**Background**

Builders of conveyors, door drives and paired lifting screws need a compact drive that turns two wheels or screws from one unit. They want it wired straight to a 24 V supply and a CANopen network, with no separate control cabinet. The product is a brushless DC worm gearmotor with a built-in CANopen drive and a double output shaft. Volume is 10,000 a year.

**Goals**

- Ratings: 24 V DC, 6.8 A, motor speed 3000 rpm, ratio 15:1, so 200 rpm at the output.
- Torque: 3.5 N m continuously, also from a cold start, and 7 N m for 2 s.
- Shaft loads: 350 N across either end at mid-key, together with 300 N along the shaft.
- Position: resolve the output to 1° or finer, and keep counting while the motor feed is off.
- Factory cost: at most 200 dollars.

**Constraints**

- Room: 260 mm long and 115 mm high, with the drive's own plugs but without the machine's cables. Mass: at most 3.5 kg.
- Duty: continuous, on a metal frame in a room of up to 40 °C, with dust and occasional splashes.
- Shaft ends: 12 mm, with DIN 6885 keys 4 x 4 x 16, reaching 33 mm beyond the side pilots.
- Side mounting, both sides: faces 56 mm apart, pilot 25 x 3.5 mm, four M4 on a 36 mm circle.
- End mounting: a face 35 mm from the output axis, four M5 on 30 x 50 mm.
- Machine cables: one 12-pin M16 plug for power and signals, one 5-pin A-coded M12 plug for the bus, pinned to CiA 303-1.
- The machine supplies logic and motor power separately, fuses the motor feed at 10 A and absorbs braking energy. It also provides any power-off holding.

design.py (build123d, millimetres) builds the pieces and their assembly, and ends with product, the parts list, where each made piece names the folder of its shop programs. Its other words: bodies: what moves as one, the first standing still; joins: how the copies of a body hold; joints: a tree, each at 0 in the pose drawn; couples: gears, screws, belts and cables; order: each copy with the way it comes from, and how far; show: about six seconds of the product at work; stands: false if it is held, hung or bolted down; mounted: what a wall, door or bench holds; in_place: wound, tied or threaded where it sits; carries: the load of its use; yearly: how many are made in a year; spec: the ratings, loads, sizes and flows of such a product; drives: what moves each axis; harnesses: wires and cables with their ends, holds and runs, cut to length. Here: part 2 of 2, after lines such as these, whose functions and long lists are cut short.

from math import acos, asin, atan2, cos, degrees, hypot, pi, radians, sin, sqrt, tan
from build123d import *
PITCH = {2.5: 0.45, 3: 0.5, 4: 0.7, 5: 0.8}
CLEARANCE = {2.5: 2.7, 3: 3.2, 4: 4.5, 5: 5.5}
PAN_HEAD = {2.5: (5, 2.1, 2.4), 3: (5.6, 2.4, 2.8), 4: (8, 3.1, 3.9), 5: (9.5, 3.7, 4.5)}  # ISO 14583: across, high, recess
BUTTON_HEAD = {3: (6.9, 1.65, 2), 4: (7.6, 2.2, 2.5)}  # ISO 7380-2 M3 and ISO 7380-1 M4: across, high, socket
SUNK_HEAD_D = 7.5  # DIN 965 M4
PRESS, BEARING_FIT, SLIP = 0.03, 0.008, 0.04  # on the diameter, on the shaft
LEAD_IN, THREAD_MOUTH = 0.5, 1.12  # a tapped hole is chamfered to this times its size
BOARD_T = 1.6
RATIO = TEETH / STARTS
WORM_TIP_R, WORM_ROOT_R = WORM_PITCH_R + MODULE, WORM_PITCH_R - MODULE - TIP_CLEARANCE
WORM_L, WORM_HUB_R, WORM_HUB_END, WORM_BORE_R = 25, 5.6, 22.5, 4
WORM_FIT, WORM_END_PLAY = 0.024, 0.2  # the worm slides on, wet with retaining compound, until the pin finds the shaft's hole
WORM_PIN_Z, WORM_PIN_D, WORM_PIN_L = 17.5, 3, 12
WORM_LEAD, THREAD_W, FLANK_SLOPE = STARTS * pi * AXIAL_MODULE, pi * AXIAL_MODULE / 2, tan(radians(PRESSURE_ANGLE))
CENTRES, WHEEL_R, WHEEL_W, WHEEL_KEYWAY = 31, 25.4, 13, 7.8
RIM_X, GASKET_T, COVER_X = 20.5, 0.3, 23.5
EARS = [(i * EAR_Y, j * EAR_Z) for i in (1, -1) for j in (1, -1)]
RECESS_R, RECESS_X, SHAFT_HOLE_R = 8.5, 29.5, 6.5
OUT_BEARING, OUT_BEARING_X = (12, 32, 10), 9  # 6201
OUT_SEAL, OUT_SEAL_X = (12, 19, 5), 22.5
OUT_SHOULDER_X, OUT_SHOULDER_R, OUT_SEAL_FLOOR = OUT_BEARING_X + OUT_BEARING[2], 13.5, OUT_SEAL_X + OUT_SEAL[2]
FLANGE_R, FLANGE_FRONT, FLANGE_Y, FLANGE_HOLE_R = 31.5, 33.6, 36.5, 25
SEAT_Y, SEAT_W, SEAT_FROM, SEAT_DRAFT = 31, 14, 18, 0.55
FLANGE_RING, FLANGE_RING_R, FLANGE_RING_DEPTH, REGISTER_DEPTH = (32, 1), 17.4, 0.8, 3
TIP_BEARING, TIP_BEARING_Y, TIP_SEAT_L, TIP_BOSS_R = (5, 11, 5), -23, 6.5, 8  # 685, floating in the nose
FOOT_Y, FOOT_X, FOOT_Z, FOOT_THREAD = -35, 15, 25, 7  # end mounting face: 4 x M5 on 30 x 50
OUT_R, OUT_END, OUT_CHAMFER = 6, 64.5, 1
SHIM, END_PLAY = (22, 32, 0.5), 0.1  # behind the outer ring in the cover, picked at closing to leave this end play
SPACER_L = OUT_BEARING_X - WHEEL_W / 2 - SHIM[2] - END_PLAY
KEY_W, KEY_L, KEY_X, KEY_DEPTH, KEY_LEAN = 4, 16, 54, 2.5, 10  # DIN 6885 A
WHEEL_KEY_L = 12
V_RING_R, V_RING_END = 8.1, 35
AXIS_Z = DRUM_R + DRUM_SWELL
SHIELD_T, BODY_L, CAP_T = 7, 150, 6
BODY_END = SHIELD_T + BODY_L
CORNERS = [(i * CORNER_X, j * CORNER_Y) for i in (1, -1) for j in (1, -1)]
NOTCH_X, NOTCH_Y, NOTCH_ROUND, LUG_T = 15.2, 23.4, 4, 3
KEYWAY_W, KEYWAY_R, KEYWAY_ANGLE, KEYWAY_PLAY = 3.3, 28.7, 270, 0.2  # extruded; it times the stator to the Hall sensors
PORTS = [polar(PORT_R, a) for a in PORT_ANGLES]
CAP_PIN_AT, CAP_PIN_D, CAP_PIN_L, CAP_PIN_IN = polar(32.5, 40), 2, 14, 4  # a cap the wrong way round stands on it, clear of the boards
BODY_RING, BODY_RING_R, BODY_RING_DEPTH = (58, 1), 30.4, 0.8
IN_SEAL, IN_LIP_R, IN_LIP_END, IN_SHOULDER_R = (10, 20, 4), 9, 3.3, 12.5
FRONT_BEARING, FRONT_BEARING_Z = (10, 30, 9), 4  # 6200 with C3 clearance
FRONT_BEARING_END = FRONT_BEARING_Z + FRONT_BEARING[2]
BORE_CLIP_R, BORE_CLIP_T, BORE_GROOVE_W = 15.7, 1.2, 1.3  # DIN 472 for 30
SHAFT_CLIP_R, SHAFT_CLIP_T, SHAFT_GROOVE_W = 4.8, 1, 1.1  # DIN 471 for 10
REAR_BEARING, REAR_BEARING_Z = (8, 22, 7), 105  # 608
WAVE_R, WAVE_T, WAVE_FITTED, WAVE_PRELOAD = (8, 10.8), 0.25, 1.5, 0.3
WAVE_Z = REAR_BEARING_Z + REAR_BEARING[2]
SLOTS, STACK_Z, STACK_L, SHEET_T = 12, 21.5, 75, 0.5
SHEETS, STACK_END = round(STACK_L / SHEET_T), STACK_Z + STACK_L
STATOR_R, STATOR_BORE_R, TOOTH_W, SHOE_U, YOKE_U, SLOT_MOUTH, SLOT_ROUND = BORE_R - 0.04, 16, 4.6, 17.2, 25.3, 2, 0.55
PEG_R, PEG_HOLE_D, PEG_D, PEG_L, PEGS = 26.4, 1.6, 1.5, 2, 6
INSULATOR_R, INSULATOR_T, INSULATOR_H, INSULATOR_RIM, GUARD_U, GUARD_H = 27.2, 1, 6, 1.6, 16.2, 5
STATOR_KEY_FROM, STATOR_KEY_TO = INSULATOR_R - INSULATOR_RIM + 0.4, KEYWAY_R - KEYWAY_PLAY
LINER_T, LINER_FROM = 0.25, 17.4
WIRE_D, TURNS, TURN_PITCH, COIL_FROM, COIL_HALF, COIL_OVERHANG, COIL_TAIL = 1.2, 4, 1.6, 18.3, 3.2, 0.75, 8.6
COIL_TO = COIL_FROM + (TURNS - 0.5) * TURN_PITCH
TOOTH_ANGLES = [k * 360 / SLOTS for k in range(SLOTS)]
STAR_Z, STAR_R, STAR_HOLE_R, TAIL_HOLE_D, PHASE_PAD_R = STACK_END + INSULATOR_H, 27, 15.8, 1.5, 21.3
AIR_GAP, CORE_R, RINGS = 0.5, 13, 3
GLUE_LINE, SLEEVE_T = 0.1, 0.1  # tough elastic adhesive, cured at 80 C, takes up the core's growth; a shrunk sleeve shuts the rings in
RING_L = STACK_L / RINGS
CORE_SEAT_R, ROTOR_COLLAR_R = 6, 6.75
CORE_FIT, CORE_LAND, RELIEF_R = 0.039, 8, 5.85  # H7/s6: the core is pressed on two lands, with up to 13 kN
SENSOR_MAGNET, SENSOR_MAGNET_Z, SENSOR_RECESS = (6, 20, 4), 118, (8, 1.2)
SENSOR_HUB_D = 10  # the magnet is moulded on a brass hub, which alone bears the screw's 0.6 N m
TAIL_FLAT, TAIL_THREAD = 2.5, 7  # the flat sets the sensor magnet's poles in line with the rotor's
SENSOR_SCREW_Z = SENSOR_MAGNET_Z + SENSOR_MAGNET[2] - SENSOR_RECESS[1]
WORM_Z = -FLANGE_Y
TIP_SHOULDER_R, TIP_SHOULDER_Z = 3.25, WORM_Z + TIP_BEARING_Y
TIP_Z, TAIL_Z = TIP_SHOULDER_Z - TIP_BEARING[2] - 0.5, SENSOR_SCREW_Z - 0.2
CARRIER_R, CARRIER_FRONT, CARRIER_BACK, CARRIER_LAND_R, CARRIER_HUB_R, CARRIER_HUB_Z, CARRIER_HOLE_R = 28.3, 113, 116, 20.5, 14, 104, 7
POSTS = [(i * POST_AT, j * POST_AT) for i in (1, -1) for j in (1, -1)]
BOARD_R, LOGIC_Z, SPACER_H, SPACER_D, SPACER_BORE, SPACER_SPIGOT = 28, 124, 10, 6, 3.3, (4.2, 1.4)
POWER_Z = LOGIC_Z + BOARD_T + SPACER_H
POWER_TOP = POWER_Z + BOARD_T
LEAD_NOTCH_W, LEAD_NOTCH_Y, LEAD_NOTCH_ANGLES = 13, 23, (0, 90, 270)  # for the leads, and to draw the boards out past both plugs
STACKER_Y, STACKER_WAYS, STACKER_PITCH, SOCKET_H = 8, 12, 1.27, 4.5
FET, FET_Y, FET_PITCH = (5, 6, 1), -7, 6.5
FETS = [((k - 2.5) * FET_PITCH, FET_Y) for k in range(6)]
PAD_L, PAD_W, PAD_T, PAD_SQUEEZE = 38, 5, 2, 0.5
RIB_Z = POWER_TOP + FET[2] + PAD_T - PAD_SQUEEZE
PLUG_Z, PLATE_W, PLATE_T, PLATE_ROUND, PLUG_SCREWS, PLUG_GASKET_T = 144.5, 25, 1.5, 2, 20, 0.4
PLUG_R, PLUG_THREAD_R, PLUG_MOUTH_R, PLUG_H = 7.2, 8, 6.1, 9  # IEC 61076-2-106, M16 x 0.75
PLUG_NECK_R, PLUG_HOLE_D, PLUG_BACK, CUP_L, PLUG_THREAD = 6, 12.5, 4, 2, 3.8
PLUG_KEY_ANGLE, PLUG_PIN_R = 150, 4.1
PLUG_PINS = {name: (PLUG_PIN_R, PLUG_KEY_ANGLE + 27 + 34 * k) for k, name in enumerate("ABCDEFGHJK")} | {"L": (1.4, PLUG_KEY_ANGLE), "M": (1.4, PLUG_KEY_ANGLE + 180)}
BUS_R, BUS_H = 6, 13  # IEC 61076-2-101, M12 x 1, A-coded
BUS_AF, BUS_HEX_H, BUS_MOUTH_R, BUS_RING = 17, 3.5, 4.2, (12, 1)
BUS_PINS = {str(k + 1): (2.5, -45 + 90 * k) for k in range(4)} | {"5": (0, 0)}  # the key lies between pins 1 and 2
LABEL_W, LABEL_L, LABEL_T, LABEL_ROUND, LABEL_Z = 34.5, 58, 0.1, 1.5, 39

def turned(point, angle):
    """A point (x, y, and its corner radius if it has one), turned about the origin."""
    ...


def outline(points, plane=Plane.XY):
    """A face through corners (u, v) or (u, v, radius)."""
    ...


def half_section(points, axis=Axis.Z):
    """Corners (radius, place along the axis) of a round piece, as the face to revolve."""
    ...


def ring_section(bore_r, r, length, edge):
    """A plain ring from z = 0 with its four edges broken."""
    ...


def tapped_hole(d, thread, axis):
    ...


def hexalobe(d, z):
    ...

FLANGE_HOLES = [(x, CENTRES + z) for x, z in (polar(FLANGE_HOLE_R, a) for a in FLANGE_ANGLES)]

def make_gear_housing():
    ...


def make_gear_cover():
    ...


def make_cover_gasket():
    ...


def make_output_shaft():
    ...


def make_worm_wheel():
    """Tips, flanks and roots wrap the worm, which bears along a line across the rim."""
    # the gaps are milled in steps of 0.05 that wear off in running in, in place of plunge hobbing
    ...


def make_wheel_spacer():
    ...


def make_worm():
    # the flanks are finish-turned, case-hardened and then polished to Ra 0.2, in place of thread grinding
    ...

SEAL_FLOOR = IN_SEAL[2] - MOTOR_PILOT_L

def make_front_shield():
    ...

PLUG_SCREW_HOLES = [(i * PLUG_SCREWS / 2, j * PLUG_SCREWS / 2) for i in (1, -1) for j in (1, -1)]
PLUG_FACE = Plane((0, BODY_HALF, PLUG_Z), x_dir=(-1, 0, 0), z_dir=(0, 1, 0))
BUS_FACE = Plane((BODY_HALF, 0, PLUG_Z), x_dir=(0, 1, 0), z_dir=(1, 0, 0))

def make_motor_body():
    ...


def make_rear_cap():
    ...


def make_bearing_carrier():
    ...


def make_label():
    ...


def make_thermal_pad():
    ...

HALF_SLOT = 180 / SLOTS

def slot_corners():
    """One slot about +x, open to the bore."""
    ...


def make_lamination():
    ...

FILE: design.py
def make_end_insulator():
    slot = outline(slot_corners())
    with BuildPart() as tooth:
        # the saddle that the turns lie on, and the guard that keeps them from the bore
        with BuildSketch(Plane.YZ.offset(SHOE_U - 0.5)):
            with Locations((0, INSULATOR_T - 0.3)):
                Circle(TOOTH_W / 2 - 0.05)
                Rectangle(TOOTH_W, TOOTH_W, align=(Align.CENTER, Align.MAX), mode=Mode.SUBTRACT)
        extrude(amount=INSULATOR_R - INSULATOR_RIM / 2 - SHOE_U + 0.5)
        with BuildSketch(Plane.XY.offset(INSULATOR_T / 2)):
            with Locations(((GUARD_U + SHOE_U) / 2 + 0.2, 0)):
                Rectangle(SHOE_U - GUARD_U + 0.2, TOOTH_W - 0.4)
        extrude(amount=GUARD_H - INSULATOR_T / 2, taper=1)
    with BuildPart() as insulator:
        revolve(half_section([(GUARD_U, 0), (INSULATOR_R, 0), (INSULATOR_R - 0.1, INSULATOR_H), (INSULATOR_R - INSULATOR_RIM + 0.1, INSULATOR_H),
                              (INSULATOR_R - INSULATOR_RIM, INSULATOR_T), (GUARD_U, INSULATOR_T)]), Axis.Z)
        with BuildSketch():
            with PolarLocations(0, SLOTS, HALF_SLOT):
                add(slot)
        extrude(amount=INSULATOR_T, mode=Mode.SUBTRACT)
        with PolarLocations(0, SLOTS):
            add(tooth.part)
        with BuildSketch():
            with PolarLocations(PEG_R, PEGS // 2):
                Circle(PEG_D / 2)
        extrude(amount=-PEG_L, taper=2)
        # the key that enters the winding board's notch and the body's keyway
        with BuildSketch():
            with PolarLocations((STATOR_KEY_FROM + STATOR_KEY_TO) / 2, 1, KEYWAY_ANGLE):
                Rectangle(STATOR_KEY_TO - STATOR_KEY_FROM, KEYWAY_W - KEYWAY_PLAY)
        extrude(amount=INSULATOR_H + BOARD_T, taper=1)
        chamfer(insulator.faces().sort_by(Axis.Z)[-1].edges(), LEAD_IN)
    return insulator.part


def liner_corners(inset):
    side = [turned((LINER_FROM, TOOTH_W / 2 + inset), -HALF_SLOT),
            turned((YOKE_U - inset / tan(radians(45 - HALF_SLOT / 2)), TOOTH_W / 2 + inset, SLOT_ROUND - inset), -HALF_SLOT)]
    return side + [(p[0], -p[1], *p[2:]) for p in side[::-1]]


LINER_L = STACK_L + 2 * INSULATOR_T


def make_slot_liner():
    with BuildPart() as liner:
        extrude(outline(liner_corners(0) + liner_corners(LINER_T)[::-1]), amount=LINER_L)
    return liner.part


def coil_legs():
    """The straight runs of one coil, in the order in which they are wound; z = 0 is the stack's front."""
    front, rear, legs = -COIL_OVERHANG, STACK_L + COIL_OVERHANG, []
    for k in range(2 * TURNS):
        u, v = COIL_FROM + k * TURN_PITCH / 2, COIL_HALF * (-1) ** k
        ends = [Vector(u, v, STACK_L + COIL_TAIL if k in (0, 2 * TURNS - 1) else rear), Vector(u, v, front)]
        legs.append(ends[::(-1) ** k])
    return legs


def make_coil():
    legs = coil_legs()
    with BuildPart() as coil:
        with BuildLine() as path:
            for start, end in legs:
                Line(start, end)
            for (start, end), (onward, _) in zip(legs, legs[1:]):
                TangentArc(end, onward, tangent=end - start)
        with BuildSketch(Plane(legs[0][0])):
            Circle(WIRE_D / 2)
        sweep(path=path.wire())
    return coil.part


# The seats (radius, outer end), from each end to the collar: tip bearing, its shoulder, worm, front bearing; sensor magnet, rear bearing, core.
SHAFT_FRONT = [(TIP_BEARING[0] / 2 + BEARING_FIT / 4, TIP_Z), (TIP_SHOULDER_R, TIP_SHOULDER_Z), (WORM_BORE_R - WORM_FIT / 2, WORM_Z - WORM_L / 2),
               (FRONT_BEARING[0] / 2 + BEARING_FIT / 2, WORM_Z + WORM_HUB_END + WORM_END_PLAY), (ROTOR_COLLAR_R, FRONT_BEARING_END)]
SHAFT_REAR = [(SENSOR_MAGNET[0] / 2 - SLIP / 2, TAIL_Z), (REAR_BEARING[0] / 2 + BEARING_FIT / 2, SENSOR_MAGNET_Z), (CORE_SEAT_R + CORE_FIT / 2, REAR_BEARING_Z), (ROTOR_COLLAR_R, STACK_Z)]
CORE_RELIEF = [(RELIEF_R + 0.5, STACK_END - CORE_LAND + 2), (RELIEF_R, STACK_END - CORE_LAND - 1), (RELIEF_R, STACK_Z + CORE_LAND + 1), (RELIEF_R + 0.5, STACK_Z + CORE_LAND - 2)]


def motor_shaft_section():
    halves = []
    for steps, way in ((SHAFT_FRONT, 1), (SHAFT_REAR, -1)):
        inner = [0] + [r for r, _ in steps]
        halves.append([p for below, (r, z) in zip(inner, steps) for p in ((below, z), (r - 0.3, z), (r, z + way * 0.3))])
    return halves[0] + halves[1][::-1]


def make_motor_shaft():
    tail = Axis((0, 0, TAIL_Z), (0, 0, -1))
    with BuildPart() as shaft:
        revolve(half_section(motor_shaft_section()), Axis.Z)
        revolve(tapped_hole(3, TAIL_THREAD, tail), tail, mode=Mode.SUBTRACT)
        with Locations((TAIL_FLAT - SLIP / 2, 0, SENSOR_MAGNET_Z)):
            Box(1, SENSOR_MAGNET[0], SENSOR_MAGNET[2], align=(Align.MIN, Align.CENTER, Align.MIN), mode=Mode.SUBTRACT)
        revolve(half_section(CORE_RELIEF), Axis.Z, mode=Mode.SUBTRACT)
        with BuildSketch(Plane.XY.offset(FRONT_BEARING_Z)):
            Circle(ROTOR_COLLAR_R)
            Circle(SHAFT_CLIP_R, mode=Mode.SUBTRACT)
        extrude(amount=-SHAFT_GROOVE_W, mode=Mode.SUBTRACT)
        with Locations(Plane.YZ.shift_origin((0, 0, WORM_Z + WORM_PIN_Z))):
            Cylinder(WORM_PIN_D / 2, 2 * WORM_TIP_R, mode=Mode.SUBTRACT)
    return shaft.part


def make_rotor_core():
    with BuildPart() as core:
        revolve(half_section(ring_section(CORE_SEAT_R, CORE_R - GLUE_LINE, STACK_L, LEAD_IN)), Axis.Z)
    return core.part


# ---------------------------------------------------------------- circuit boards, bare
COIL_STARTS = [turned((COIL_FROM, COIL_HALF), a) for a in TOOTH_ANGLES]
COIL_ENDS = [turned((COIL_TO, -COIL_HALF), a) for a in TOOTH_ANGLES]


def make_winding_board():
    with BuildPart() as board:
        with BuildSketch():
            Circle(STAR_R)
            Circle(STAR_HOLE_R, mode=Mode.SUBTRACT)
            with PolarLocations(STATOR_KEY_FROM + 1.8, 1, KEYWAY_ANGLE):
                RectangleRounded(4, KEYWAY_W, 0.5, mode=Mode.SUBTRACT)
            with Locations(*COIL_STARTS, *COIL_ENDS):
                Circle(TAIL_HOLE_D / 2, mode=Mode.SUBTRACT)
        extrude(amount=BOARD_T)
    return board.part


def round_board(hole):
    with BuildPart() as board:
        with BuildSketch():
            Circle(BOARD_R)
            for angle in LEAD_NOTCH_ANGLES:
                with PolarLocations(LEAD_NOTCH_Y + 5, 1, angle):
                    RectangleRounded(10, LEAD_NOTCH_W, 1.5, mode=Mode.SUBTRACT)
            with Locations(*POSTS):
                Circle(hole / 2, mode=Mode.SUBTRACT)
        extrude(amount=BOARD_T)
    return board.part


def make_logic_board():
    return round_board(SPACER_SPIGOT[0] + 0.1)


def make_power_board():
    return round_board(CLEARANCE[3])


# ---------------------------------------------------------------- bought parts
def make_ring(bore, outside, length, edge=0.3):
    with BuildPart() as ring:
        revolve(half_section(ring_section(bore / 2, outside / 2, length, edge)), Axis.Z)
    return ring.part


def make_bearing(bore, outside, width):
    """Inner ring, and outer ring with balls and shields."""
    land, track, ball = bore + 0.32 * (outside - bore), (bore + outside) / 4, 0.14 * (outside - bore)
    with BuildPart() as inner:
        add(make_ring(bore, land, width))
        with Locations((0, 0, width / 2)):
            Torus(track, ball + 0.02, mode=Mode.SUBTRACT)
    with BuildPart() as outer:
        add(make_ring(land + 0.2, outside, width))
        with Locations((0, 0, width / 2)):
            Torus(track, ball)  # the row of balls
    return inner.part, outer.part


def make_lip_seal(shaft, outside, width):
    """Its back lies on z = 0; the lip presses on the shaft and the rubber jacket on the bore."""
    r, big = shaft / 2, outside / 2 + 0.12
    with BuildPart() as seal:
        revolve(half_section([(r + 0.6, 0), (big - 0.3, 0), (big, 0.3), (big, width), (big - 1, width), (big - 1, 1.2), (r + 1.5, 1.2), (r + 1.5, width - 0.5),
                              (r + 0.4, width - 0.5), (r - 0.15, width - 1.2)]), Axis.Z)
    return seal.part


def make_v_ring():
    """Stretched on the shaft; its lip presses on the face at z = 0."""
    r, width = OUT_R - 0.3, V_RING_END - RECESS_X
    with BuildPart() as ring:
        revolve(half_section([(r, 1.3), (V_RING_R - 0.3, -0.15), (V_RING_R, 0.3), (r + 1, 1.6), (V_RING_R, 1.6), (V_RING_R - 0.3, width, 0.4), (r, width)]), Axis.Z)
    return ring.part


def make_o_ring(bore, cord):
    with BuildPart() as ring:
        Torus((bore + cord) / 2, cord / 2)
    return ring.part


def make_key(length):
    with BuildPart() as key:
        with BuildSketch():
            SlotOverall(length, KEY_W)
        extrude(amount=KEY_W)
        chamfer(key.edges().filter_by(Plane.XY), 0.2)
    return key.part


def make_spring_pin(d, length):
    with BuildPart() as pin:
        Cylinder((d + PRESS) / 2, length, align=(Align.CENTER, Align.CENTER, Align.MIN))
        chamfer(pin.edges().filter_by(GeomType.CIRCLE), 0.1 * d)
        Hole(0.3 * d)
        Box(d, 0.3, length, align=(Align.MIN, Align.CENTER, Align.MIN), mode=Mode.SUBTRACT)
    return pin.part


def make_sensor_magnet():
    return make_ring(SENSOR_HUB_D, *SENSOR_MAGNET[1:])


def make_sensor_magnet_hub():
    # its knurl is drawn plain
    bore, _, length = SENSOR_MAGNET
    with BuildPart() as hub:
        add(make_ring(bore, SENSOR_HUB_D, length))
        with Locations((TAIL_FLAT, 0, 0.3)):
            Box(1, bore, length - 1, align=(Align.MIN, Align.CENTER, Align.MIN))
        with Locations((0, 0, length)):
            Hole(SENSOR_RECESS[0] / 2, SENSOR_RECESS[1])
    return hub.part


def make_rotor_sleeve():
    r = STATOR_BORE_R - AIR_GAP
    with BuildPart() as sleeve:
        with BuildSketch():
            Circle(r + SLEEVE_T)
            Circle(r - PRESS / 2, mode=Mode.SUBTRACT)
        extrude(amount=STACK_L)
    return sleeve.part


def make_circlip(groove_r, width, thickness):
    """width: outward from a shaft's groove, or negative, inward from a bore's."""
    eye_r = groove_r + (1.7 if width > 0 else -2.6)
    eyes = [(sqrt(eye_r ** 2 - 2.4 ** 2), s * 2.4) for s in (1, -1)]
    with BuildPart() as clip:
        with BuildSketch():
            Circle(max(groove_r, groove_r + width))
            Circle(min(groove_r, groove_r + width), mode=Mode.SUBTRACT)
            with Locations((groove_r, 0)):
                Rectangle(8, 2.6, mode=Mode.SUBTRACT)
            with Locations(*eyes):
                Circle(1.6)
                Circle(0.75, mode=Mode.SUBTRACT)
        extrude(amount=thickness)
    return clip.part


def make_wave_spring():
    # 2.8 high when free; drawn a little into its seats
    rise = (WAVE_FITTED + WAVE_PRELOAD - WAVE_T) / 2
    with BuildPart() as spring:
        with BuildLine(mode=Mode.PRIVATE):
            rims = [Spline([(*polar(r, a), rise * (1 - cos(radians(3 * a)))) for a in range(0, 360, 15)], periodic=True) for r in WAVE_R]
        add(Solid.extrude(Face.make_surface_from_curves(rims[0].edge(), rims[1].edge()), (0, 0, WAVE_T)))
    return spring.part


def shank(d, length):
    return [(0, -length), (0.38 * d, -length), (d / 2, 0.12 * d - length)]


def make_pan_screw(d, length):
    across, high, recess = PAN_HEAD[d]
    with BuildPart() as screw:
        revolve(half_section([*shank(d, length), (d / 2, 0), (across / 2, 0), (across / 2, 0.8 * high, 0.2 * high), (0.55 * recess, high), (0, high)]), Axis.Z)
        extrude(hexalobe(recess, high), amount=-high / 2, mode=Mode.SUBTRACT)
    return screw.part


def make_sunk_screw(d, length):
    with BuildPart() as screw:
        revolve(half_section([*shank(d, length), (d / 2, (d - SUNK_HEAD_D) / 2), (SUNK_HEAD_D / 2, 0), (0, 0)]), Axis.Z)
        extrude(hexalobe(PAN_HEAD[d][2], 0), amount=-1.3, mode=Mode.SUBTRACT)
    return screw.part


def make_button_screw(d, length):
    across, high, socket = BUTTON_HEAD[d]
    with BuildPart() as screw:
        revolve(half_section([*shank(d, length), (d / 2, 0), (across / 2, 0), (across / 2, 0.15 * high), (0.36 * across, 0.7 * high, high), (0.7 * socket, high), (0, high)]), Axis.Z)
        with BuildSketch(Plane.XY.offset(high)):
            RegularPolygon(socket / 2, 6, major_radius=False)
        extrude(amount=-0.6 * high, mode=Mode.SUBTRACT)
    return screw.part


def make_board_spacer():
    spigot_r, spigot_l = SPACER_SPIGOT[0] / 2, SPACER_SPIGOT[1]
    with BuildPart() as spacer:
        revolve(half_section([(SPACER_BORE / 2, -spigot_l), (spigot_r, -spigot_l), (spigot_r, 0), (SPACER_D / 2, 0), (SPACER_D / 2, SPACER_H), (SPACER_BORE / 2, SPACER_H)]), Axis.Z)
    return spacer.part


def make_mosfet():
    with BuildPart() as fet:
        Box(*FET, align=(Align.CENTER, Align.CENTER, Align.MIN))
    return fet.part


def make_stacking_header():
    with BuildPart() as header:
        with BuildSketch():
            Rectangle(STACKER_WAYS * STACKER_PITCH, 3.4)
        extrude(amount=SPACER_H - SOCKET_H - 0.5)
        with BuildSketch():
            with GridLocations(STACKER_PITCH, STACKER_PITCH, STACKER_WAYS, 2):
                Rectangle(0.4, 0.4)
        extrude(amount=SPACER_H - 1.5)
    return header.part


def make_stacking_socket():
    with BuildPart() as socket:
        with BuildSketch():
            Rectangle(STACKER_WAYS * STACKER_PITCH + 0.4, 3)
        extrude(amount=-SOCKET_H)
        with BuildSketch(Plane.XY.offset(-1)):
            with GridLocations(STACKER_PITCH, STACKER_PITCH, STACKER_WAYS, 2):
                Rectangle(0.6, 0.6)
        extrude(amount=-SOCKET_H, mode=Mode.SUBTRACT)
    return socket.part


def plug_plate(z):
    with BuildSketch(Plane.XY.offset(z)) as plate:
        RectangleRounded(PLATE_W, PLATE_W, PLATE_ROUND)
        Circle(PLUG_NECK_R, mode=Mode.SUBTRACT)
        with Locations(*PLUG_SCREW_HOLES):
            Circle(CLEARANCE[2.5] / 2, mode=Mode.SUBTRACT)
    return plate.sketch


def thread_crests(r, pitch, z, count):
    return [p for k in range(count) for p in ((r - 0.55 * pitch, z + k * pitch), (r, z + (k + 0.5) * pitch))] + [(r - 0.55 * pitch, z + count * pitch)]


def make_plug_gasket():
    with BuildPart() as gasket:
        extrude(plug_plate(-0.1), amount=PLUG_GASKET_T + 0.1)
    return gasket.part


def make_main_plug():
    top = PLUG_GASKET_T + PLATE_T
    with BuildPart() as shell:
        extrude(plug_plate(PLUG_GASKET_T), amount=PLATE_T)
        revolve(half_section([(PLUG_NECK_R - 0.7, -PLUG_BACK), (PLUG_NECK_R, -PLUG_BACK), (PLUG_NECK_R, PLUG_GASKET_T), *thread_crests(PLUG_THREAD_R, 0.75, top, 3),
                              (PLUG_R, top + 2.6), (PLUG_R, PLUG_H, 0.4), (PLUG_MOUTH_R, PLUG_H), (PLUG_MOUTH_R, top), (PLUG_NECK_R - 0.7, top)]), Axis.Z)
        with BuildSketch(Plane.XY.offset(PLUG_H - 0.3)):
            with PolarLocations(PLUG_MOUTH_R, 1, PLUG_KEY_ANGLE):
                Rectangle(1.8, 2)
        extrude(amount=-3)
    return shell.part


def make_bus_plug():
    with BuildPart() as shell:
        with BuildSketch():
            RegularPolygon(BUS_AF / 2, 6, major_radius=False, rotation=30)
        extrude(amount=BUS_HEX_H)
        Cylinder(BUS_R + 1.4 * BUS_RING[1], 1.6 * BUS_RING[1], mode=Mode.SUBTRACT)
        revolve(half_section([(0, -PLUG_BACK), (BUS_R, -PLUG_BACK), (BUS_R, BUS_HEX_H), *thread_crests(BUS_R, 1, BUS_H - 8, 8), (0, BUS_H)]), Axis.Z)
        Hole(BUS_MOUTH_R)
        with BuildSketch(Plane.XY.offset(BUS_H - 0.5)):
            with Locations((BUS_MOUTH_R, 0)):
                Circle(0.75)
        extrude(amount=-6)
    return shell.part


def make_insert(section, pins):
    with BuildPart() as insert:
        revolve(half_section([(0, -PLUG_BACK), *section, (0, section[-1][1])]), Axis.Z)
        with Locations(*[polar(*p) for p in pins.values()]):
            Hole(0.5)
    return insert.part


def make_contact(top):
    with BuildPart() as pin:
        revolve(half_section([(0, -PLUG_BACK - CUP_L), (0.5, -PLUG_BACK - CUP_L), (0.5, top - 0.4), (0.2, top), (0, top)]), Axis.Z)
    return pin.part


# ---------------------------------------------------------------- where things sit in the product
GEARBOX = Location((0, 0, AXIS_Z))
SIDE = GEARBOX * Plane.YZ.location  # z along the output shaft
OUTPUT = SIDE * Rot(Z=90 + KEY_LEAN)  # the same, with x through the keys
MOTOR = Plane((0, FLANGE_Y, AXIS_Z + CENTRES), x_dir=(-1, 0, 0), z_dir=(0, 1, 0)).location
ROTOR = MOTOR * Rot(Z=KEY_LEAN * RATIO - 90)  # a groove of the worm takes the wheel's top tooth
MAIN_PLUG, BUS_PLUG = MOTOR * PLUG_FACE.location, MOTOR * BUS_FACE.location
FLIP = Rot(X=180)
BOTH_SIDES = (Location(), FLIP)
OUT_BEARING_PLACES = (Pos(Z=WHEEL_W / 2 + SPACER_L), FLIP * Pos(Z=OUT_BEARING_X))


def at(frame, x, y, z):
    return list((frame * Pos(x, y, z)).position)


if __name__ == "__main__":
    out_inner, out_outer = make_bearing(*OUT_BEARING)
    front_inner, front_outer = make_bearing(*FRONT_BEARING)
    rear_inner, rear_outer = make_bearing(*REAR_BEARING)
    tip_inner, tip_outer = make_bearing(*TIP_BEARING)
    out_seal, v_ring, key, body_ring = make_lip_seal(*OUT_SEAL), make_v_ring(), make_key(KEY_L), make_o_ring(*BODY_RING)
    lamination, insulator, liner, coil = make_lamination(), make_end_insulator(), make_slot_liner(), make_coil()
    magnet = make_ring(2 * CORE_R, 2 * (STATOR_BORE_R - AIR_GAP), RING_L)
    flange_screw, shield_screw, board_screw, carrier_screw = make_pan_screw(5, 14), make_pan_screw(4, 12), make_pan_screw(3, 20), make_pan_screw(3, 8)
    cover_screw, cap_screw, plug_screw, spacer, mosfet = make_sunk_screw(4, 8), make_button_screw(4, 12), make_pan_screw(2.5, 5), make_board_spacer(), make_mosfet()
    main_insert = make_insert([(PLUG_NECK_R - 0.7, -PLUG_BACK), (PLUG_NECK_R - 0.7, PLUG_GASKET_T + PLATE_T), (PLUG_MOUTH_R, PLUG_GASKET_T + PLATE_T), (PLUG_MOUTH_R, PLUG_H - 4)], PLUG_PINS)
    bus_insert = make_insert([(BUS_MOUTH_R, -PLUG_BACK), (BUS_MOUTH_R, BUS_H - 8)], BUS_PINS)
    main_contact, bus_contact = make_contact(PLUG_H - 0.5), make_contact(BUS_H - 2)
    assembly = Compound(children=[
        GEARBOX * make_gear_housing(),  # Gear housing-1
        SIDE * make_gear_cover(),  # Gear cover-1
        SIDE * Pos(Z=RIM_X) * make_cover_gasket(),  # Cover gasket-1
        *[SIDE * Pos(x, y, COVER_X) * cover_screw for x, y in EARS],  # Cover screw
        *[GEARBOX * Pos(x, SEAT_Y, z) * Rot(X=90) * flange_screw for x, z in FLANGE_HOLES],  # Flange screw
        MOTOR * Pos(Z=-FLANGE_RING_DEPTH / 2) * make_o_ring(*FLANGE_RING),  # Flange O-ring-1
        MOTOR * Pos(Z=TIP_SHOULDER_Z - TIP_BEARING[2]) * tip_outer,  # Tip bearing outer-1
        ROTOR * Pos(Z=TIP_SHOULDER_Z - TIP_BEARING[2]) * tip_inner,  # Tip bearing inner-1
        *[SIDE * place * out_outer for place in OUT_BEARING_PLACES],  # Output bearing outer
        *[OUTPUT * place * out_inner for place in OUT_BEARING_PLACES],  # Output bearing inner
        *[SIDE * side * Pos(Z=OUT_SEAL_FLOOR) * FLIP * out_seal for side in BOTH_SIDES],  # Output seal
        *[OUTPUT * side * Pos(Z=RECESS_X) * v_ring for side in BOTH_SIDES],  # V-ring
        OUTPUT * make_output_shaft(),  # Output shaft-1
        OUTPUT * make_worm_wheel(),  # Worm wheel-1
        OUTPUT * Pos(X=OUT_R - KEY_DEPTH) * Rot(Y=90) * make_key(WHEEL_KEY_L),  # Wheel key-1
        *[OUTPUT * side * Pos(OUT_R - KEY_DEPTH, 0, KEY_X) * Rot(Y=90) * key for side in BOTH_SIDES],  # Output key
        OUTPUT * Pos(Z=WHEEL_W / 2) * make_wheel_spacer(),  # Wheel spacer-1
        SIDE * Pos(Z=OUT_SHOULDER_X - SHIM[2]) * make_ring(SHIM[0] + 0.1, SHIM[1] - 0.1, SHIM[2], 0.05),  # Shim-1
        MOTOR * make_front_shield(),  # Front shield-1
        MOTOR * make_motor_body(),  # Motor body-1
        MOTOR * Pos(Z=BODY_END) * make_rear_cap(),  # Rear cap-1
        MOTOR * make_bearing_carrier(),  # Bearing carrier-1
        *[MOTOR * Pos(x, y, CARRIER_BACK) * carrier_screw for x, y in PORTS],  # Carrier screw
        MOTOR * Pos(*CAP_PIN_AT, BODY_END + CAP_PIN_IN - CAP_PIN_L) * make_spring_pin(CAP_PIN_D, CAP_PIN_L),  # Cap pin-1
        *[MOTOR * Pos(x, y, SHIELD_T - LUG_T) * FLIP * shield_screw for x, y in CORNERS],  # Shield screw
        *[MOTOR * Pos(x, y, BODY_END + LUG_T) * cap_screw for x, y in CORNERS],  # Cap screw
        *[MOTOR * Pos(Z=z) * body_ring for z in (SHIELD_T + BODY_RING_DEPTH / 2, BODY_END - BODY_RING_DEPTH / 2)],  # Body O-ring
        MAIN_PLUG * Pos(Y=LABEL_Z - PLUG_Z) * make_label(),  # Label-1
        MOTOR * Pos(Z=SEAL_FLOOR) * FLIP * make_lip_seal(*IN_SEAL),  # Input seal-1
        MOTOR * Pos(Z=FRONT_BEARING_Z) * front_outer,  # Front bearing outer-1
        ROTOR * Pos(Z=FRONT_BEARING_Z) * front_inner,  # Front bearing inner-1
        MOTOR * Pos(Z=FRONT_BEARING_END) * make_circlip(BORE_CLIP_R, -3, BORE_CLIP_T),  # Bore circlip-1
        ROTOR * Pos(Z=FRONT_BEARING_Z - SHAFT_CLIP_T) * make_circlip(SHAFT_CLIP_R, 1.8, SHAFT_CLIP_T),  # Shaft circlip-1
        MOTOR * Pos(Z=REAR_BEARING_Z) * rear_outer,  # Rear bearing outer-1
        ROTOR * Pos(Z=REAR_BEARING_Z) * rear_inner,  # Rear bearing inner-1
        MOTOR * Pos(Z=WAVE_Z - WAVE_PRELOAD / 2) * make_wave_spring(),  # Wave spring-1
        ROTOR * make_motor_shaft(),  # Motor shaft-1
        ROTOR * Pos(Z=STACK_Z) * make_rotor_core(),  # Rotor core-1
        *[ROTOR * Pos(Z=STACK_Z + k * RING_L) * magnet for k in range(RINGS)],  # Rotor magnet
        ROTOR * Pos(Z=STACK_Z) * make_rotor_sleeve(),  # Rotor sleeve-1
        ROTOR * Pos(Z=SENSOR_MAGNET_Z) * make_sensor_magnet(),  # Sensor magnet-1
        ROTOR * Pos(Z=SENSOR_MAGNET_Z) * make_sensor_magnet_hub(),  # Sensor magnet hub-1
        ROTOR * Pos(Z=SENSOR_SCREW_Z) * make_button_screw(3, 6),  # Sensor screw-1
        ROTOR * Pos(Z=WORM_Z) * make_worm(),  # Worm-1
        ROTOR * Pos(-WORM_PIN_L / 2, 0, WORM_Z + WORM_PIN_Z) * Rot(Y=90) * make_spring_pin(WORM_PIN_D, WORM_PIN_L),  # Worm pin-1
        *[MOTOR * Pos(Z=STACK_Z + k * SHEET_T) * lamination for k in range(SHEETS)],  # Stator lamination
        *[MOTOR * end * insulator for end in (Pos(Z=STACK_Z) * FLIP, Pos(Z=STACK_END))],  # End insulator
        *[MOTOR * Pos(Z=STACK_Z - INSULATOR_T) * Rot(Z=a + HALF_SLOT) * liner for a in TOOTH_ANGLES],  # Slot liner
        *[MOTOR * Pos(Z=STACK_Z) * Rot(Z=a) * coil for a in TOOTH_ANGLES],  # Stator coil
        MOTOR * Pos(Z=STAR_Z) * make_winding_board(),  # Winding board-1
        MOTOR * Pos(Z=LOGIC_Z) * make_logic_board(),  # Logic board-1
        MOTOR * Pos(0, STACKER_Y, LOGIC_Z + BOARD_T) * make_stacking_header(),  # Stacking header-1
        *[MOTOR * Pos(x, y, LOGIC_Z + BOARD_T) * spacer for x, y in POSTS],  # Board spacer
        MOTOR * Pos(Z=POWER_Z) * make_power_board(),  # Power board-1
        MOTOR * Pos(0, STACKER_Y, POWER_Z) * make_stacking_socket(),  # Stacking socket-1
        *[MOTOR * Pos(x, y, POWER_TOP) * board_screw for x, y in POSTS],  # Board screw
        *[MOTOR * Pos(x, y, POWER_TOP) * mosfet for x, y in FETS],  # MOSFET
        MOTOR * Pos(0, FET_Y, RIB_Z - PAD_T) * make_thermal_pad(),  # Thermal pad-1
        MAIN_PLUG * make_main_plug(),  # Main plug-1
        MAIN_PLUG * main_insert,  # Main plug insert-1
        *[MAIN_PLUG * Pos(*polar(*p)) * main_contact for p in PLUG_PINS.values()],  # Main plug contact
        MAIN_PLUG * make_plug_gasket(),  # Plug gasket-1
        *[MAIN_PLUG * Pos(x, y, PLUG_GASKET_T + PLATE_T) * plug_screw for x, y in PLUG_SCREW_HOLES],  # Plug screw
        BUS_PLUG * make_bus_plug(),  # Bus plug-1
        BUS_PLUG * bus_insert,  # Bus plug insert-1
        *[BUS_PLUG * Pos(*polar(*p)) * bus_contact for p in BUS_PINS.values()],  # Bus plug contact
        BUS_PLUG * Pos(Z=0.4 * BUS_RING[1]) * make_o_ring(*BUS_RING),  # Bus O-ring-1
    ])


def copies(name, count, first=1):
    return [f"{name}-{k}" for k in range(first, count + 1)]


def made(folder, material, finish, **more):
    return {"folder": folder, "material": material, "finish": finish, **more}


def bought(name, material, finish, grams, **more):
    return {"bought": name, "material": material, "finish": finish, "grams": grams, **more}


def thread(male, d, start, end, pitch=None):
    return {"male": male, "d": d, "pitch": pitch or PITCH[d], "from": [0, 0, start], "to": [0, 0, end]}


def pan_screw(d, length, grams):
    return bought(f"ISO 14583 hexalobular pan head screw M{d}x{length} 8.8, with locking patch", "steel", "zinc steel", grams, threads=[thread(True, d, 0, -length)])


def put(names, way, travel, **more):
    return {"put": [names] if isinstance(names, str) else names, "from": way, "travel": travel, **more}


FRONT, REAR, COVER_SIDE, FAR_SIDE, ABOVE = [0, -1, 0], [0, 1, 0], [1, 0, 0], [-1, 0, 0], [0, 0, 1]
KEY_WAY, PIN_WAY = list(OUTPUT.x_axis.direction), list(ROTOR.x_axis.direction)
SHEET_NAMES = copies("Stator lamination", SHEETS)
VOLTS, AMPS, MOTOR_RPM, MOTOR_NM, MOTOR_PEAK_NM, WORM_EFFICIENCY = 24, 6.8, 3000, 0.4, 0.9, 0.58
# The efficiency is that of a cold start; warm and at speed the mesh gives about 0.72. At 3.5 N m the gears then lose 28 W and the motor 31 W,
# a rise of under 50 K: continuous duty on a metal frame in a room of up to 40 C, peak torque for 2 s. The controller lowers the current
# by an I2t model of winding and gears, and when the thermistor on the power board passes 95 C. While the model finds the gears cold,
# the winding may take 8 A, with the plug still held to 6.8 A.

# Supply rails: extra-low voltage, fused outside with 10 A on +24V and 1 A on LOGIC_24V
#   +24V       from main plug E, F (return G, M): 6.8 A, 15 A for 2 s, measured and limited both ways; feeds the three half bridges.
#              Braking feeds the supply, which takes it back or has a brake chopper at 27 V. From 28 V the controller lowers the braking current;
#              at 30 V it opens all six transistors and reports the fault. It never shorts the winding, whose current would bypass the shunt
#   LOGIC_24V  from main plug D: 0.1 A; keeps the logic alive while +24V is switched off
#   +12V       from the power board's converter: 0.6 A; gate drivers, and the logic board through the stacking header
#   +3V3       from the logic board's converter: 0.1 A; microcontroller, CAN transceiver, Hall sensors
#   +3V3A      from the power board's regulator: 2 mA; current amplifier
# Loads and inputs
#   winding    six 80 V MOSFETs with three IRS2104 drivers, each with its own shutdown line, by the Phase harness; no brake and no fan
#   position   three linear Hall sensors, 3.3 V, SOT-23, under the logic board at HALL_SENSOR_R and HALL_ANGLES, on the microcontroller's analogue inputs
#   IN0        enable, by the Signal harness: a stop button outside opens it, which shuts the gate drivers off
#   IN1 to IN4, OUT1, OUT2 by the Signal harness; CANopen by the Bus harness, its ground through a resettable fuse of 0.1 A
FEED_PINS = {"E": "+24V", "F": "+24V", "G": "GND", "M": "GND"}
SIGNAL_PINS = {"B": ("IN0", "yellow"), "C": ("IN1", "blue"), "H": ("IN2", "brown"), "J": ("IN3", "green"), "L": ("IN4", "grey"),
               "A": ("OUT1", "orange"), "K": ("OUT2", "white"), "D": ("LOGIC_24V", "red")}

CAN_PINS = {"3": ("CAN_GND", "black"), "4": ("CAN_H", "white"), "5": ("CAN_L", "blue")}  # CiA 303-1
PHASE_WIRES = {"PHASE_A": "blue", "PHASE_B": "white", "PHASE_C": "black"}
LEAD_Y = (LEAD_NOTCH_Y + BOARD_R) / 2


def solder_cups(insert, frame, places, pins):
    cups = {pin: at(frame, *polar(*places[pin]), -PLUG_BACK - CUP_L) for pin in pins}
    return {"on": insert, "by": "solder", "at": [sum(v) / len(cups) for v in zip(*cups.values())], "out": list(-frame.z_axis.direction), "pins": cups}


HARNESSES = [
    # the leads are soldered on before the stator goes into the empty body, and lie in the open notches of carrier and boards
    {"name": "Phase", "after": "Board screw-4",
     "ends": {"winding": {"board": "Winding board-1", "ref": "J1", "out": REAR, "after": "Winding board-1"}, "bridge": {"board": "Power board-1", "ref": "J2"}},
     "runs": [["winding", 67, at(MOTOR, 0, -LEAD_NOTCH_Y, CARRIER_FRONT), at(MOTOR, 0, -LEAD_Y, LOGIC_Z), at(MOTOR, 0, -LEAD_Y, POWER_TOP), at(MOTOR, 0, -LEAD_Y + 1, BODY_END - 4), at(MOTOR, 0, -20, BODY_END + 1), "bridge"]],
     "wires": [[net, f"winding.{k}", f"bridge.{k}", f"AWG20 {colour} PTFE", 6.5] for k, (net, colour) in enumerate(PHASE_WIRES.items(), 1)]},
    # both plugs get their leads on the bench, and the housings are passed through the body's holes
    {"name": "Feed", "after": "Plug screw-4",
     "ends": {"plug": solder_cups("Main plug insert-1", MAIN_PLUG, PLUG_PINS, FEED_PINS), "board": {"board": "Power board-1", "ref": "J1"}},
     "runs": [["plug", 35, at(MOTOR, -6, 17, PLUG_Z + 6), at(MOTOR, -11, 12, BODY_END + 1), "board"]],
     "wires": [[net, f"plug.{pin}", f"board.{k}", f"AWG22 {'black' if net == 'GND' else 'red'} PTFE", AMPS / 2] for k, (pin, net) in enumerate(FEED_PINS.items(), 1)]},
    {"name": "Signal", "after": "Plug screw-4",
     "ends": {"plug": solder_cups("Main plug insert-1", MAIN_PLUG, PLUG_PINS, SIGNAL_PINS), "board": {"board": "Power board-1", "ref": "J3"}},
     "runs": [["plug", 36, at(MOTOR, 1, 16, PLUG_Z + 5), at(MOTOR, -1, 9, PLUG_Z + 8), "board"]],
     "wires": [[net, f"plug.{pin}", f"board.{k}", f"AWG28 {colour} PTFE", 0.1] for k, (pin, (net, colour)) in enumerate(SIGNAL_PINS.items(), 1)]},
    {"name": "Bus", "after": "Bus plug-1",
     "ends": {"plug": solder_cups("Bus plug insert-1", BUS_PLUG, BUS_PINS, CAN_PINS), "board": {"board": "Power board-1", "ref": "J4"}},
     "runs": [{"via": ["plug", 31, at(MOTOR, 19, 3, PLUG_Z + 5), at(MOTOR, 15, 5, PLUG_Z + 8), "board"], "cover": "twisted"}],
     "wires": [[net, f"plug.{pin}", f"board.{k}", f"AWG28 {colour} PTFE", 0.05] for k, (pin, (net, colour)) in enumerate(CAN_PINS.items(), 1)]},
]

product = {
    "name": "Brushless DC worm gearmotor",
    "yearly": 10000,
    "pieces": {
        "Gear housing": made("gear_housing", "zinc", "zinc"),
        "Gear cover": made("gear_cover", "zinc", "zinc"),
        "Cover gasket": made("cover_gasket", "card", "dark grey card"),  # oil-proof fibre jointing
        "Output shaft": made("output_shaft", "steel C45", "steel"),
        "Worm wheel": made("worm_wheel", "phosphor bronze", "bronze"),  # CuSn12
        "Wheel spacer": made("wheel_spacer", "free-cutting steel 11SMnPb30", "steel"),
        "Worm": made("worm", "case-hardening steel 16MnCr5", "steel"),
        "Front shield": made("front_shield", "aluminium A380", "aluminium"),
        "Motor body": made("motor_body", "aluminium 6063-T6", "black anodised"),
        "Rear cap": made("rear_cap", "aluminium A380", "aluminium"),
        "Bearing carrier": made("bearing_carrier", "aluminium A380", "aluminium"),
        "Label": made("label", "PET", "white plastic"),
        "Motor shaft": made("motor_shaft", "alloy steel 42CrMo4", "steel"),
        "Rotor core": made("rotor_core", "free-cutting steel 11SMnPb30", "steel"),
        "Stator lamination": made("stator_lamination", "electrical steel M400-50A", "steel"),
        "End insulator": made("end_insulator", "PA6-GF30 V0", "black plastic"),
        "Slot liner": made("slot_liner", "PET", "white plastic", flexible=True),  # class F laminate of polyester film and fleece
        "Stator coil": made("stator_coil", "copper", "copper", flexible=True),  # soft winding wire; its enamel is left out
        "Winding board": made("winding_board", "FR4", "green plastic"),
        "Logic board": made("logic_board", "FR4", "green plastic"),
        "Power board": made("power_board", "FR4", "green plastic"),
        "Thermal pad": made("thermal_pad", "silicone", "grey rubber"),  # soft ceramic-filled gap pad, 3 W/m K
        "Output bearing outer": {"bought": "BEARING 6201"},
        "Output bearing inner": {"bought": "BEARING 6201"},
        "Front bearing outer": {"bought": "BEARING 6200"},
        "Front bearing inner": {"bought": "BEARING 6200"},
        "Rear bearing outer": {"bought": "BEARING 608"},
        "Rear bearing inner": {"bought": "BEARING 608"},
        "Tip bearing outer": {"bought": "BEARING 685"},
        "Tip bearing inner": {"bought": "BEARING 685"},
        "Output seal": bought("radial shaft lip seal 12x19x5 NBR", "rubber NBR", "black rubber", 2),
        "Input seal": bought("radial shaft lip seal 10x20x4 FKM", "rubber FKM", "black rubber", 2),
        "V-ring": bought("V-ring face seal for a 12 shaft, NBR", "rubber NBR", "black rubber", 0.5),
        "Flange O-ring": {"bought": "ORING 32x1", "material": "rubber NBR"},
        "Body O-ring": {"bought": "ORING 58x1", "material": "rubber NBR"},
        "Bus O-ring": {"bought": "ORING 12x1", "material": "rubber NBR"},
        "Wheel key": bought("DIN 6885 A parallel key 4x4x12", "steel C45", "blackened steel", 1.4),
        "Output key": bought("DIN 6885 A parallel key 4x4x16", "steel C45", "blackened steel", 1.9),
        "Shim": bought("DIN 988 shim washer 22x32x0.5", "steel", "steel", 1.6),
        "Worm pin": bought("ISO 8752 slotted spring pin 3x12", "spring steel", "blackened steel", 0.4),
        "Cap pin": bought("ISO 8752 slotted spring pin 2x14", "spring steel", "blackened steel", 0.2),
        "Bore circlip": bought("DIN 472 circlip 30x1.2", "spring steel", "blackened steel", 2, flexible=True),
        "Shaft circlip": bought("DIN 471 circlip 10x1", "spring steel", "blackened steel", 0.4, flexible=True),
        "Wave spring": bought("wave spring washer 21.6x16x0.25 for a 608, 2.8 free, 40 N at 1.5", "spring steel", "blackened steel", 0.3, flexible=True),
        "Rotor magnet": bought("sintered neodymium magnet ring N35SH 31x26x25, 10 radial poles, 1.2 T", "neodymium", "dark grey paint", 42),
        "Rotor sleeve": bought("polyester heat-shrink sleeve 32x0.1, 75 long", "PET", "white plastic", 1, flexible=True),
        "Sensor magnet": bought("plastic-bonded ferrite encoder magnet 20x4 on a brass hub with a D bore of 6, 10 poles on its face", "ferrite", "dark grey paint", 3.4),
        "Sensor magnet hub": bought("plastic-bonded ferrite encoder magnet 20x4 on a brass hub with a D bore of 6, 10 poles on its face", "brass", "brass", 1.5),
        "Sensor screw": bought("ISO 7380-2 flanged button head screw M3x6 A2, with locking patch", "stainless steel 304", "steel", 0.6, threads=[thread(True, 3, 0, -6)]),
        "Cover screw": bought("DIN 965 hexalobular countersunk screw M4x8 8.8, with locking patch", "steel", "zinc steel", 0.9, threads=[thread(True, 4, -2, -8)]),
        "Flange screw": pan_screw(5, 14, 3.5),
        "Shield screw": pan_screw(4, 12, 2),
        "Cap screw": bought("ISO 7380-1 button head screw M4x12 10.9, with locking patch", "steel", "zinc steel", 1.5, threads=[thread(True, 4, 0, -12)]),
        "Board screw": pan_screw(3, 20, 1.3),
        "Carrier screw": bought("DIN 7500 C hexalobular thread-forming pan head screw M3x8", "steel", "zinc steel", 0.8, threads=[thread(True, 3, 0, -8, -PITCH[3])]),
        "Plug screw": pan_screw(2.5, 5, 0.4),
        "Board spacer": bought("solder-on spacer 6x10 with a through hole of 3.3, tinned", "steel", "zinc steel", 1.6),
        "Stacking header": bought("SMD pin header 2x12, 1.27 pitch, for 10 between boards", "PA6", "black plastic", 0.6),
        "Stacking socket": bought("SMD socket strip 2x12, 1.27 pitch", "PA6", "black plastic", 0.4),
        "MOSFET": bought("MOSFET BSC052N08NS5 80 V, TDSON-8", "epoxy", "black plastic", 0.1),
        "Main plug": bought("M16 flange connector, 12 pins, 60 V 5 A", "brass", "nickel", 10),
        "Main plug insert": bought("M16 flange connector, 12 pins, 60 V 5 A", "PBT-GF30", "black plastic", 1.2),
        "Main plug contact": bought("M16 flange connector, 12 pins, 60 V 5 A", "brass", "gold", 0.1),
        "Plug gasket": bought("flat gasket for an M16 flange connector, NBR", "rubber NBR", "black rubber", 0.3),
        "Bus plug": bought("M12 panel connector, 5 pins, A-coded, 60 V 4 A", "brass", "nickel", 10, threads=[thread(True, 12, 0, -PLUG_BACK, 1)]),
        "Bus plug insert": bought("M12 panel connector, 5 pins, A-coded, 60 V 4 A", "PBT-GF30", "black plastic", 0.7),
        "Bus plug contact": bought("M12 panel connector, 5 pins, A-coded, 60 V 4 A", "brass", "gold", 0.1),
    },
    "bodies": {
        "housing": ["Gear housing-1"],
        "rotor": ["Motor shaft-1", "Rotor core-1", *copies("Rotor magnet", RINGS), "Rotor sleeve-1", "Sensor magnet-1", "Sensor magnet hub-1", "Sensor screw-1", "Worm-1", "Worm pin-1",
                  "Tip bearing inner-1", "Front bearing inner-1", "Rear bearing inner-1", "Shaft circlip-1"],
        "output": ["Output shaft-1", "Worm wheel-1", "Wheel key-1", *copies("Output key", 2), "Wheel spacer-1", *copies("Output bearing inner", 2), *copies("V-ring", 2)],
    },
    "joins": [
        *[[a, b, "press"] for a, b in (
            ("Output seal-1", "Gear cover-1"), ("Output seal-2", "Gear housing-1"), ("Input seal-1", "Front shield-1"), ("Front bearing outer-1", "Front shield-1"),
            ("Cap pin-1", "Rear cap-1"), ("Worm pin-1", "Worm-1"), ("Rotor sleeve-1", "Rotor magnet-2"))],
        *[[a, "Output shaft-1", "press"] for a in ("Worm wheel-1", "Wheel key-1", *copies("Output key", 2), *copies("Output bearing inner", 2), *copies("V-ring", 2))],
        *[[a, "Motor shaft-1", "press"] for a in ("Rotor core-1", "Worm pin-1", "Tip bearing inner-1", "Front bearing inner-1", "Rear bearing inner-1")],
        ["Bore circlip-1", "Front shield-1", "snap"], ["Shaft circlip-1", "Motor shaft-1", "snap"],
        *[[a, "Rotor core-1", "glue"] for a in copies("Rotor magnet", RINGS)], ["Worm-1", "Motor shaft-1", "glue"],
        # six seams along the stack's notches, listed sheet by sheet
        *[[a, b, "weld"] for a, b in zip(SHEET_NAMES[1:], SHEET_NAMES)],
        # heat-curing epoxy for 150 C, set with body and stack at 80 C: the body cools onto the stack, and doesn't pull on the bond when it runs hot
        *[[a, "Motor body-1", "glue"] for a in SHEET_NAMES],
        # baked varnish bonds insulators, liners and coils to the whole stack
        ["End insulator-1", SHEET_NAMES[0], "glue"], ["End insulator-2", SHEET_NAMES[-1], "glue"],
        *[[a, "End insulator-2", "glue"] for a in copies("Slot liner", SLOTS)],
        *[[a, "Winding board-1", "solder"] for a in copies("Stator coil", SLOTS)],
        *[[a, "Logic board-1", "solder"] for a in ("Stacking header-1", *copies("Board spacer", 4))],
        *[[a, "Power board-1", "solder"] for a in ("Stacking socket-1", *copies("MOSFET", 6))],
        *[[a, f"{plug} insert-1", "press"] for plug, pins in (("Main plug", PLUG_PINS), ("Bus plug", BUS_PINS)) for a in (f"{plug}-1", *copies(f"{plug} contact", len(pins)))],
        ["Thermal pad-1", "Rear cap-1", "glue"], ["Label-1", "Motor body-1", "glue"],
    ],
    "joints": [
        {"name": "output", "type": "hinge", "on": "housing", "moves": "output", "at": at(SIDE, 0, 0, 0), "axis": COVER_SIDE},
        {"name": "rotor", "type": "hinge", "on": "housing", "moves": "rotor", "at": at(MOTOR, 0, 0, FRONT_BEARING_Z + FRONT_BEARING[2] / 2), "axis": REAR},
    ],
    "couples": [{"follows": "rotor", "drive": "output", "ratio": RATIO, "between": ["Worm-1", "Worm wheel-1"]}],
    "drives": [{"joint": "output", "by": ["Stator coil-10", "Rotor magnet-2"], "rated": round(MOTOR_NM * RATIO * WORM_EFFICIENCY, 1),
                "peak": round(MOTOR_PEAK_NM * RATIO * WORM_EFFICIENCY, 1), "speed": MOTOR_RPM / RATIO * 6, "brake": False}],
    "order": [
        put("Motor body-1", ABOVE, 80),
        {"group": "stator", "steps": [
            *[put(name, REAR, 5) for name in SHEET_NAMES],
            put("End insulator-1", FRONT, 10), put("End insulator-2", REAR, 10),
            put(copies("Slot liner", SLOTS), REAR, 90),
            {"put": copies("Stator coil", SLOTS), "in_place": "wound"},
            put("Winding board-1", REAR, 10)]},
        put("@stator", FRONT, 110),
        {"group": "carrier", "steps": [put("Bearing carrier-1", ABOVE, 10), put("Wave spring-1", FRONT, 15)]},
        put("@carrier", REAR, 60), put(copies("Carrier screw", len(PORTS)), REAR, 55),
        {"group": "shield", "steps": [
            put("Front shield-1", ABOVE, 10),
            put(["Front bearing outer-1", "Front bearing inner-1"], REAR, 20),
            put("Bore circlip-1", REAR, 10)]},
        {"group": "rotor unit", "steps": [
            put("Motor shaft-1", ABOVE, 10),
            put("Rotor core-1", REAR, 105),
            *[put(name, REAR, 105) for name in copies("Rotor magnet", RINGS)],
            put("Rotor sleeve-1", REAR, 105),
            put(["Rear bearing outer-1", "Rear bearing inner-1"], REAR, 25),
            put("@shield", FRONT, 90),
            put("Shaft circlip-1", FRONT, 75), put("Input seal-1", FRONT, 75),
            put("Worm-1", FRONT, 60), put("Worm pin-1", PIN_WAY, 20),
            put(["Tip bearing outer-1", "Tip bearing inner-1"], FRONT, 10)]},
        put("Body O-ring-1", FRONT, 10),
        put("@rotor unit", FRONT, 120),
        put(copies("Shield screw", 4), FRONT, 20),
        put(["Sensor magnet-1", "Sensor magnet hub-1"], REAR, 50), put("Sensor screw-1", REAR, 50),
        {"group": "power", "steps": [put("Power board-1", REAR, 10), put(copies("MOSFET", 6), REAR, 15), put("Stacking socket-1", FRONT, 10)]},
        {"group": "drive", "steps": [put("Logic board-1", REAR, 10), put("Stacking header-1", REAR, 10), put(copies("Board spacer", 4), REAR, 10), put("@power", REAR, 15)]},
        put("@drive", REAR, 45), put(copies("Board screw", 4), REAR, 45),
        put("Plug gasket-1", ABOVE, 10),
        put(["Main plug-1", "Main plug insert-1", *copies("Main plug contact", len(PLUG_PINS))], ABOVE, 20),
        put(copies("Plug screw", 4), ABOVE, 15),
        put("Bus O-ring-1", FAR_SIDE, 10),
        put(["Bus plug-1", "Bus plug insert-1", *copies("Bus plug contact", len(BUS_PINS))], FAR_SIDE, 20),
        put("Body O-ring-2", REAR, 10),
        {"group": "cap", "steps": [put("Rear cap-1", REAR, 10), put("Cap pin-1", FRONT, 10), put("Thermal pad-1", FRONT, 10)]},
        put("@cap", REAR, 30), put(copies("Cap screw", 4), REAR, 20),
        {"group": "wheel set", "steps": [
            put("Output shaft-1", ABOVE, 10), put("Wheel key-1", KEY_WAY, 10),
            put("Worm wheel-1", COVER_SIDE, 80), put("Wheel spacer-1", COVER_SIDE, 65),
            put(["Output bearing outer-1", "Output bearing inner-1"], COVER_SIDE, 65),
            put(["Output bearing outer-2", "Output bearing inner-2"], FAR_SIDE, 65)]},
        {"group": "gearbox", "steps": [
            put("Gear housing-1", ABOVE, 10), put("Output seal-2", COVER_SIDE, 60),
            put("@wheel set", COVER_SIDE, 100)]},
        put("Flange O-ring-1", FRONT, 75),
        put("@gearbox", FRONT, 75, lead=WORM_LEAD, at=at(MOTOR, 0, 0, 0)),
        put(copies("Flange screw", 3), FRONT, 16),
        put("Cover gasket-1", COVER_SIDE, 50),  # 30 g of synthetic grease go in first and aren't drawn
        {"group": "cover", "steps": [put("Gear cover-1", ABOVE, 10), put("Output seal-1", FAR_SIDE, 25), put("Shim-1", FAR_SIDE, 15)]},
        put("@cover", COVER_SIDE, 60), put(copies("Cover screw", 4), COVER_SIDE, 20),
        put("V-ring-1", COVER_SIDE, 40), put("V-ring-2", FAR_SIDE, 40),
        put(copies("Output key", 2), KEY_WAY, 10),
        put("Label-1", ABOVE, 10),
    ],
    "harnesses": HARNESSES,
    "show": [{"move": {"output": 90}, "seconds": 1}, {"move": {"output": 810}, "seconds": 3, "steady": True}, {"move": {"output": 360}, "seconds": 2}],
    "stands": False,
    "mounted": ["Gear housing-1"],
    "carries": [{"on": ["Output shaft-1"], "newtons": 350}],
    "spec": {"grams": 3000,
             "size": [2 * OUT_END, FLANGE_Y + BODY_END + CAP_T - FOOT_Y, None], "volts": VOLTS, "watts": round(VOLTS * AMPS),
             "loads": [{"joint": "output", "newton_metres": 3.5}, {"on": "Output shaft-1", "newtons": 350, "way": [0, 0, -1], "at": at(SIDE, 0, 0, KEY_X)},
                       {"on": "Output shaft-1", "newtons": 300, "way": FAR_SIDE, "at": at(SIDE, 0, 0, OUT_END)}]},
}
